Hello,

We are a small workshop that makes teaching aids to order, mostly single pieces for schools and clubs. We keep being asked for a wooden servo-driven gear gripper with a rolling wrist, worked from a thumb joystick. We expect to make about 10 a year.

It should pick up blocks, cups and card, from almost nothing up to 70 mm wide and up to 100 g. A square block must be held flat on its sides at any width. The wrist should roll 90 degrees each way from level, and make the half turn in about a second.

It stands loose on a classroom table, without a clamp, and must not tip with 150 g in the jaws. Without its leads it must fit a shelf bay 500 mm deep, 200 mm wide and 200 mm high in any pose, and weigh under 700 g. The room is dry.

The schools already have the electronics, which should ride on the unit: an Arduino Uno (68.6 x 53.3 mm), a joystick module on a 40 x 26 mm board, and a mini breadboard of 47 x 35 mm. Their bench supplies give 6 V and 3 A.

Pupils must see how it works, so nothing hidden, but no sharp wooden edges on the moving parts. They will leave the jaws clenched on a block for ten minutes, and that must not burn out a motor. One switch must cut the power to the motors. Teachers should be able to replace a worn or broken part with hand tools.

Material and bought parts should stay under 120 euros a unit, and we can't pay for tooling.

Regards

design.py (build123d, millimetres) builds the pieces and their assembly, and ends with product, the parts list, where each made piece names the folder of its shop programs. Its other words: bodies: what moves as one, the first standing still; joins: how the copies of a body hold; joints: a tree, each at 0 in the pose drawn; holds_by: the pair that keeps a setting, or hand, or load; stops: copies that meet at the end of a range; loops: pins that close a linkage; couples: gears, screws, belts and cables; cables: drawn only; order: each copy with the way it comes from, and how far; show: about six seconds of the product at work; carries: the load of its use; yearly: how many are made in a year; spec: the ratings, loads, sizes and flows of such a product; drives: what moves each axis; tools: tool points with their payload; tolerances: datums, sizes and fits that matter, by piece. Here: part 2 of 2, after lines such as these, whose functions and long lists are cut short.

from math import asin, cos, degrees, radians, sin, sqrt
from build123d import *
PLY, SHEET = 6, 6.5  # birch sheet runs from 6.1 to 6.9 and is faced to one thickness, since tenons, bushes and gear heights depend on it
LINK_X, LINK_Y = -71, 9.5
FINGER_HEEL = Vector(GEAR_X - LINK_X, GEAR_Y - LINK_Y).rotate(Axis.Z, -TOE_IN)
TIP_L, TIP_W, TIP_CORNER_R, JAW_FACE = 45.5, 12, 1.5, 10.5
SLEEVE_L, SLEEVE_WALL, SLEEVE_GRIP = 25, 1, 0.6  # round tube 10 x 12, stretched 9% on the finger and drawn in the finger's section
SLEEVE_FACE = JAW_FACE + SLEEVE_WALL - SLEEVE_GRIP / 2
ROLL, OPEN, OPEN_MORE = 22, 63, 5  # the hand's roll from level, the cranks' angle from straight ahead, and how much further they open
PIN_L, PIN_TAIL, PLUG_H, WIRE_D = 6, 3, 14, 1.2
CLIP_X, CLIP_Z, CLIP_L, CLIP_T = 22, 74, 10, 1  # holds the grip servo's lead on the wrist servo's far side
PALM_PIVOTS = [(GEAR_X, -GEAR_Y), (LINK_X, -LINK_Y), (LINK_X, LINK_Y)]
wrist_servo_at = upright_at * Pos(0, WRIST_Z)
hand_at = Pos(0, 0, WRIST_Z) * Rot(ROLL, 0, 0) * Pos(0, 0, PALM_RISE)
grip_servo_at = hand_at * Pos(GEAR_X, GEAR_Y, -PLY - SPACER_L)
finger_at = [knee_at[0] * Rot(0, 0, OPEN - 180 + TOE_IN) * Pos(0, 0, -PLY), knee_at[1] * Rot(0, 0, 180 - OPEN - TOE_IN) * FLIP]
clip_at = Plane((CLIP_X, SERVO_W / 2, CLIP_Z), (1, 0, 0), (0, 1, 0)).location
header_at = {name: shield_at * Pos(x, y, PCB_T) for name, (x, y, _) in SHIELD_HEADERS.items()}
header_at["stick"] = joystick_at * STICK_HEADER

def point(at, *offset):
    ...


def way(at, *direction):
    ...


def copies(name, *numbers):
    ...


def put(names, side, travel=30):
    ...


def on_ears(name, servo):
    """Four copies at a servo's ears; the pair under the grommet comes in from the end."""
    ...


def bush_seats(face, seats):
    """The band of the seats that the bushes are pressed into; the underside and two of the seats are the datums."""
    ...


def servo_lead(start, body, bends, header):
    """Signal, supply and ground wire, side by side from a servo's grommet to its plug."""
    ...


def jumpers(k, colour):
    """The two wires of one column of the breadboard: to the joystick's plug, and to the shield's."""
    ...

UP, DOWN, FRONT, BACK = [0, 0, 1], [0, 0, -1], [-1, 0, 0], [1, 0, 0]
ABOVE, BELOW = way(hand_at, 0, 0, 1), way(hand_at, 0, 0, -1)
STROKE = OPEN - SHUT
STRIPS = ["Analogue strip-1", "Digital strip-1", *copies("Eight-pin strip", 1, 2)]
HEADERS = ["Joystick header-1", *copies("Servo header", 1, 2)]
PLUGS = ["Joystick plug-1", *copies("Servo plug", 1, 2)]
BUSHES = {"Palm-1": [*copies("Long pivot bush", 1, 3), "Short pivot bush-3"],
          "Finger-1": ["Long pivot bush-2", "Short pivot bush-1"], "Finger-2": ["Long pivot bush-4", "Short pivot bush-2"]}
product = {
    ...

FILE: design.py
    # Peak is the stall torque behind the fuses' drop. Rated is a third of it, which the servo holds for long, on 0.4 A:
    # 3 N at each jaw before friction and 2.3 N after it, against the 1 N that holds the payload
    "drives": [
        {"joint": "wrist roll", "by": ["Servo case-1", "Servo output-1"], "rated": 0.3, "peak": 0.9, "speed": 260, "brake": False},
        {"joint": "grip", "by": ["Servo case-2", "Servo output-2"], "rated": 0.3, "peak": 0.9, "speed": 260, "brake": False},
    ],
    # The payload is an estimate, and lies between both jaws; its point is given on the far one
    "tools": [{"on": "Jaw sleeve-1", "at": point(finger_at[0], SLEEVE_L / 2 - TIP_L, -SLEEVE_FACE, PLY / 2), "payload_kg": 0.1}],
    "carries": [{"on": ["Jaw sleeve-1", "Jaw sleeve-2"], "newtons": 1}],
    # Servo rail: 6 V, 3 A from a bench supply to the shield's terminal, through its fuse (holds 1.1 A, trips at 2.2) and stop switch, then through
    # a fuse for each servo to its plug. The wrist's (holds 0.5 A, trips at 1) cuts off a stall in seconds; the grip's (holds 0.75 A, trips at 1.5)
    # carries the pulses of a lasting grip and guards the lead, while the shunt guards the motor. The fuses reset by themselves.
    # Logic rail: 5 V, 0.1 A from the controller's USB socket; it feeds the joystick, and shares only ground with the servo rail.
    # Wrist servo: driver and potentiometer in its case, pulses from D9, by the first lead. Grip servo: the same from D10, by the second lead,
    # which hangs in a loop from the hand to its clip, for the wrist's half turn. A shunt gives its current to A0, and the jaws stop closing at 0.4 A.
    # Joystick: key and two axes to A5, A4 and A3, 5 V and ground, by five jumper wires to the breadboard and five from there to the shield,
    # whose resistors hold an open axis at rest. The bench supply's leads and the USB lead are left out.
    # The wires are held only at their ends and in the clip; the points between hang free, and are listed with the nearest body
    "cables": [
        *servo_lead(wrist_servo_at, "frame", [
            ("frame", (37, 0, 117), BACK, (0, -1, 0)), ("frame", (44, 1, 108), DOWN, (0, -1, 0)), ("frame", (54, 2, 78), [1, 0, -0.5], (0, -1, 0)),
            ("frame", (108, 4, 67), [1, 0, -0.2], (0, -1, 0))], "wrist"),
        *servo_lead(grip_servo_at, "hand", [
            ("hand", point(hand_at, -34, 44, -42), way(hand_at, 1, 0, -0.6), way(hand_at, 0, -1, 0)), ("frame", (-14, 42, 44), [1, -0.5, 0], (0, -1, 0)),
            ("frame", (3, 25, 68), [1, -0.8, 1], (0, -0.8, -0.6)), *[("frame", point(clip_at, end * CLIP_L / 2, 0, CLIP_T + WIRE_D / 2), BACK, DOWN) for end in (-1, 1)],
            ("frame", (70, 15, 71), [1, 0, -0.1], (0, -1, 0)), ("frame", (119, 11, 65), [1, -0.2, -0.2], (0, -1, 0))], "grip"),
        *[wire for k, colour in enumerate(("black", "yellow", "#6a2030", "red", "black")) for wire in jumpers(k - 2, colour)],
    ],
    # Both servos are centred under power before their horns go on. Each comes with its lead and plug; the plugs are listed apart
    "order": [
        {"put": ["Base-1"]},
        put("Breadboard-1", UP),
        put(copies("Controller spacer", *range(1, 9)), UP),
        put("Controller-1", UP),
        put(["Joystick body-1", "Joystick knob-1"], UP),
        put(copies("Controller screw", *range(1, 9)), UP),
        {"group": "upright", "steps": [
            {"put": ["Upright-1"]}, put(["Servo case-1", "Servo output-1"], BACK), put(copies("Wrist servo screw", 1, 2, 3, 4), FRONT),
            *on_ears("Servo washer", wrist_servo_at), *on_ears("Servo nut", wrist_servo_at)]},
        put("@upright", UP, 60),
        put(copies("Foot screw", 1, 2), FRONT),
        {"group": "wrist", "steps": [{"put": ["Flange-1"]}, put("Wrist horn-1", BACK), put(copies("Flange screw", 1, 2, 3, 4), FRONT)]},
        {"group": "palm", "steps": [
            {"put": ["Palm-1"]}, put(BUSHES["Palm-1"], ABOVE), put(copies("Grip servo screw", 1, 2, 3, 4), ABOVE),
            put(copies("Servo spacer", 1, 2, 3, 4), BELOW), put(copies("Servo spacer", 5, 6, 7), ABOVE), put(copies("Flange screw", 5, 6, 7), BELOW),
            put("@wrist", BACK)]},
        *[{"group": f"finger {n}", "steps": [{"put": [f"Finger-{n}"]}, put(BUSHES[f"Finger-{n}"], ABOVE), put(f"Jaw sleeve-{n}", way(at, -1, 0, 0))]}
          for n, at in enumerate(finger_at, 1)],
        {"group": "drive gear", "steps": [{"put": ["Drive gear-1"]}, put("Servo horn-1", BELOW), put(copies("Horn screw", 1, 2, 3), BELOW)]},
        # The hand is stacked on the bench, all from above, in a nest that holds the seven nuts and centres what lies on them; teeth and pivot holes are waxed first
        {"group": "linkage", "steps": [
            {"put": copies("Pivot nut", *range(1, 8))},
            put(copies("Pivot washer", *range(1, 8)), ABOVE),
            put(copies("Link", 2, 4), ABOVE),
            put(copies("Thrust washer", 8, 9, 10, 11), ABOVE),
            *[put(group, ABOVE, 60) for group in ("@palm", "@finger 1", "@finger 2")],
            put(copies("Thrust washer", *range(1, 8)), ABOVE),
            put([*copies("Link", 1, 3), "Follower gear-1"], ABOVE),
            put("@drive gear", ABOVE),
            put([*copies("Pivot washer", 8, 9), "Gear washer-1"], ABOVE),
            put([*copies("Long pivot screw", 1, 2, 3, 4), *copies("Short pivot screw", 1, 2, 3)], ABOVE, 40)]},
        put("@linkage", FRONT),
        put("Spline screw-1", FRONT, 80),
        # The grip servo goes on after the linkage and finds its place by its boss; its five screws free the way to the wrist's screw again
        put(["Servo case-2", "Servo output-2"], BELOW),
        *on_ears("Ear screw", grip_servo_at),
        put("Spline screw-2", ABOVE),
        put("Mesh cover-1", ABOVE),
        put(copies("Spline screw", 3, 4, 5), ABOVE),
        {"group": "shield", "steps": [{"put": ["Servo shield-1"]}, put(STRIPS, DOWN), put([*HEADERS, "Supply terminal-1"], UP)]},
        put("@shield", UP),
        put("Lead clip-1", way(clip_at, 0, 0, 1)),
        put(PLUGS, UP),
        put("Joystick plug-2", way(header_at["stick"], 0, 0, 1)),
    ],
    "show": [
        {"light": True, "seconds": 0.3},
        {"move": {"grip": STROKE, "stick.tilt": 15}, "seconds": 1.3},
        {"move": {"wrist roll": -90 - ROLL, "stick.tilt": 0, "stick.lean": -15}, "seconds": 1.3},
        {"move": {"wrist roll": 90 - ROLL, "stick.lean": 15}, "seconds": 1.7},
        {"move": {"wrist roll": 0, "stick.lean": 0}, "seconds": 0.8},
        {"move": {"grip": 0}, "seconds": 1.1},
    ],
    "tolerances": {"Palm": bush_seats((LINK_X, 0), PALM_PIVOTS), "Finger": bush_seats((-TIP_L / 2, -JAW_FACE / 2), [(0, 0), (FINGER_HEEL.X, FINGER_HEEL.Y)])},
    # Mass: an estimate, 215 g for the gripper and 310 g for the base board and the electronics on it.
    "spec": {"grams": 525, "volts": 6, "watts": 18},
}
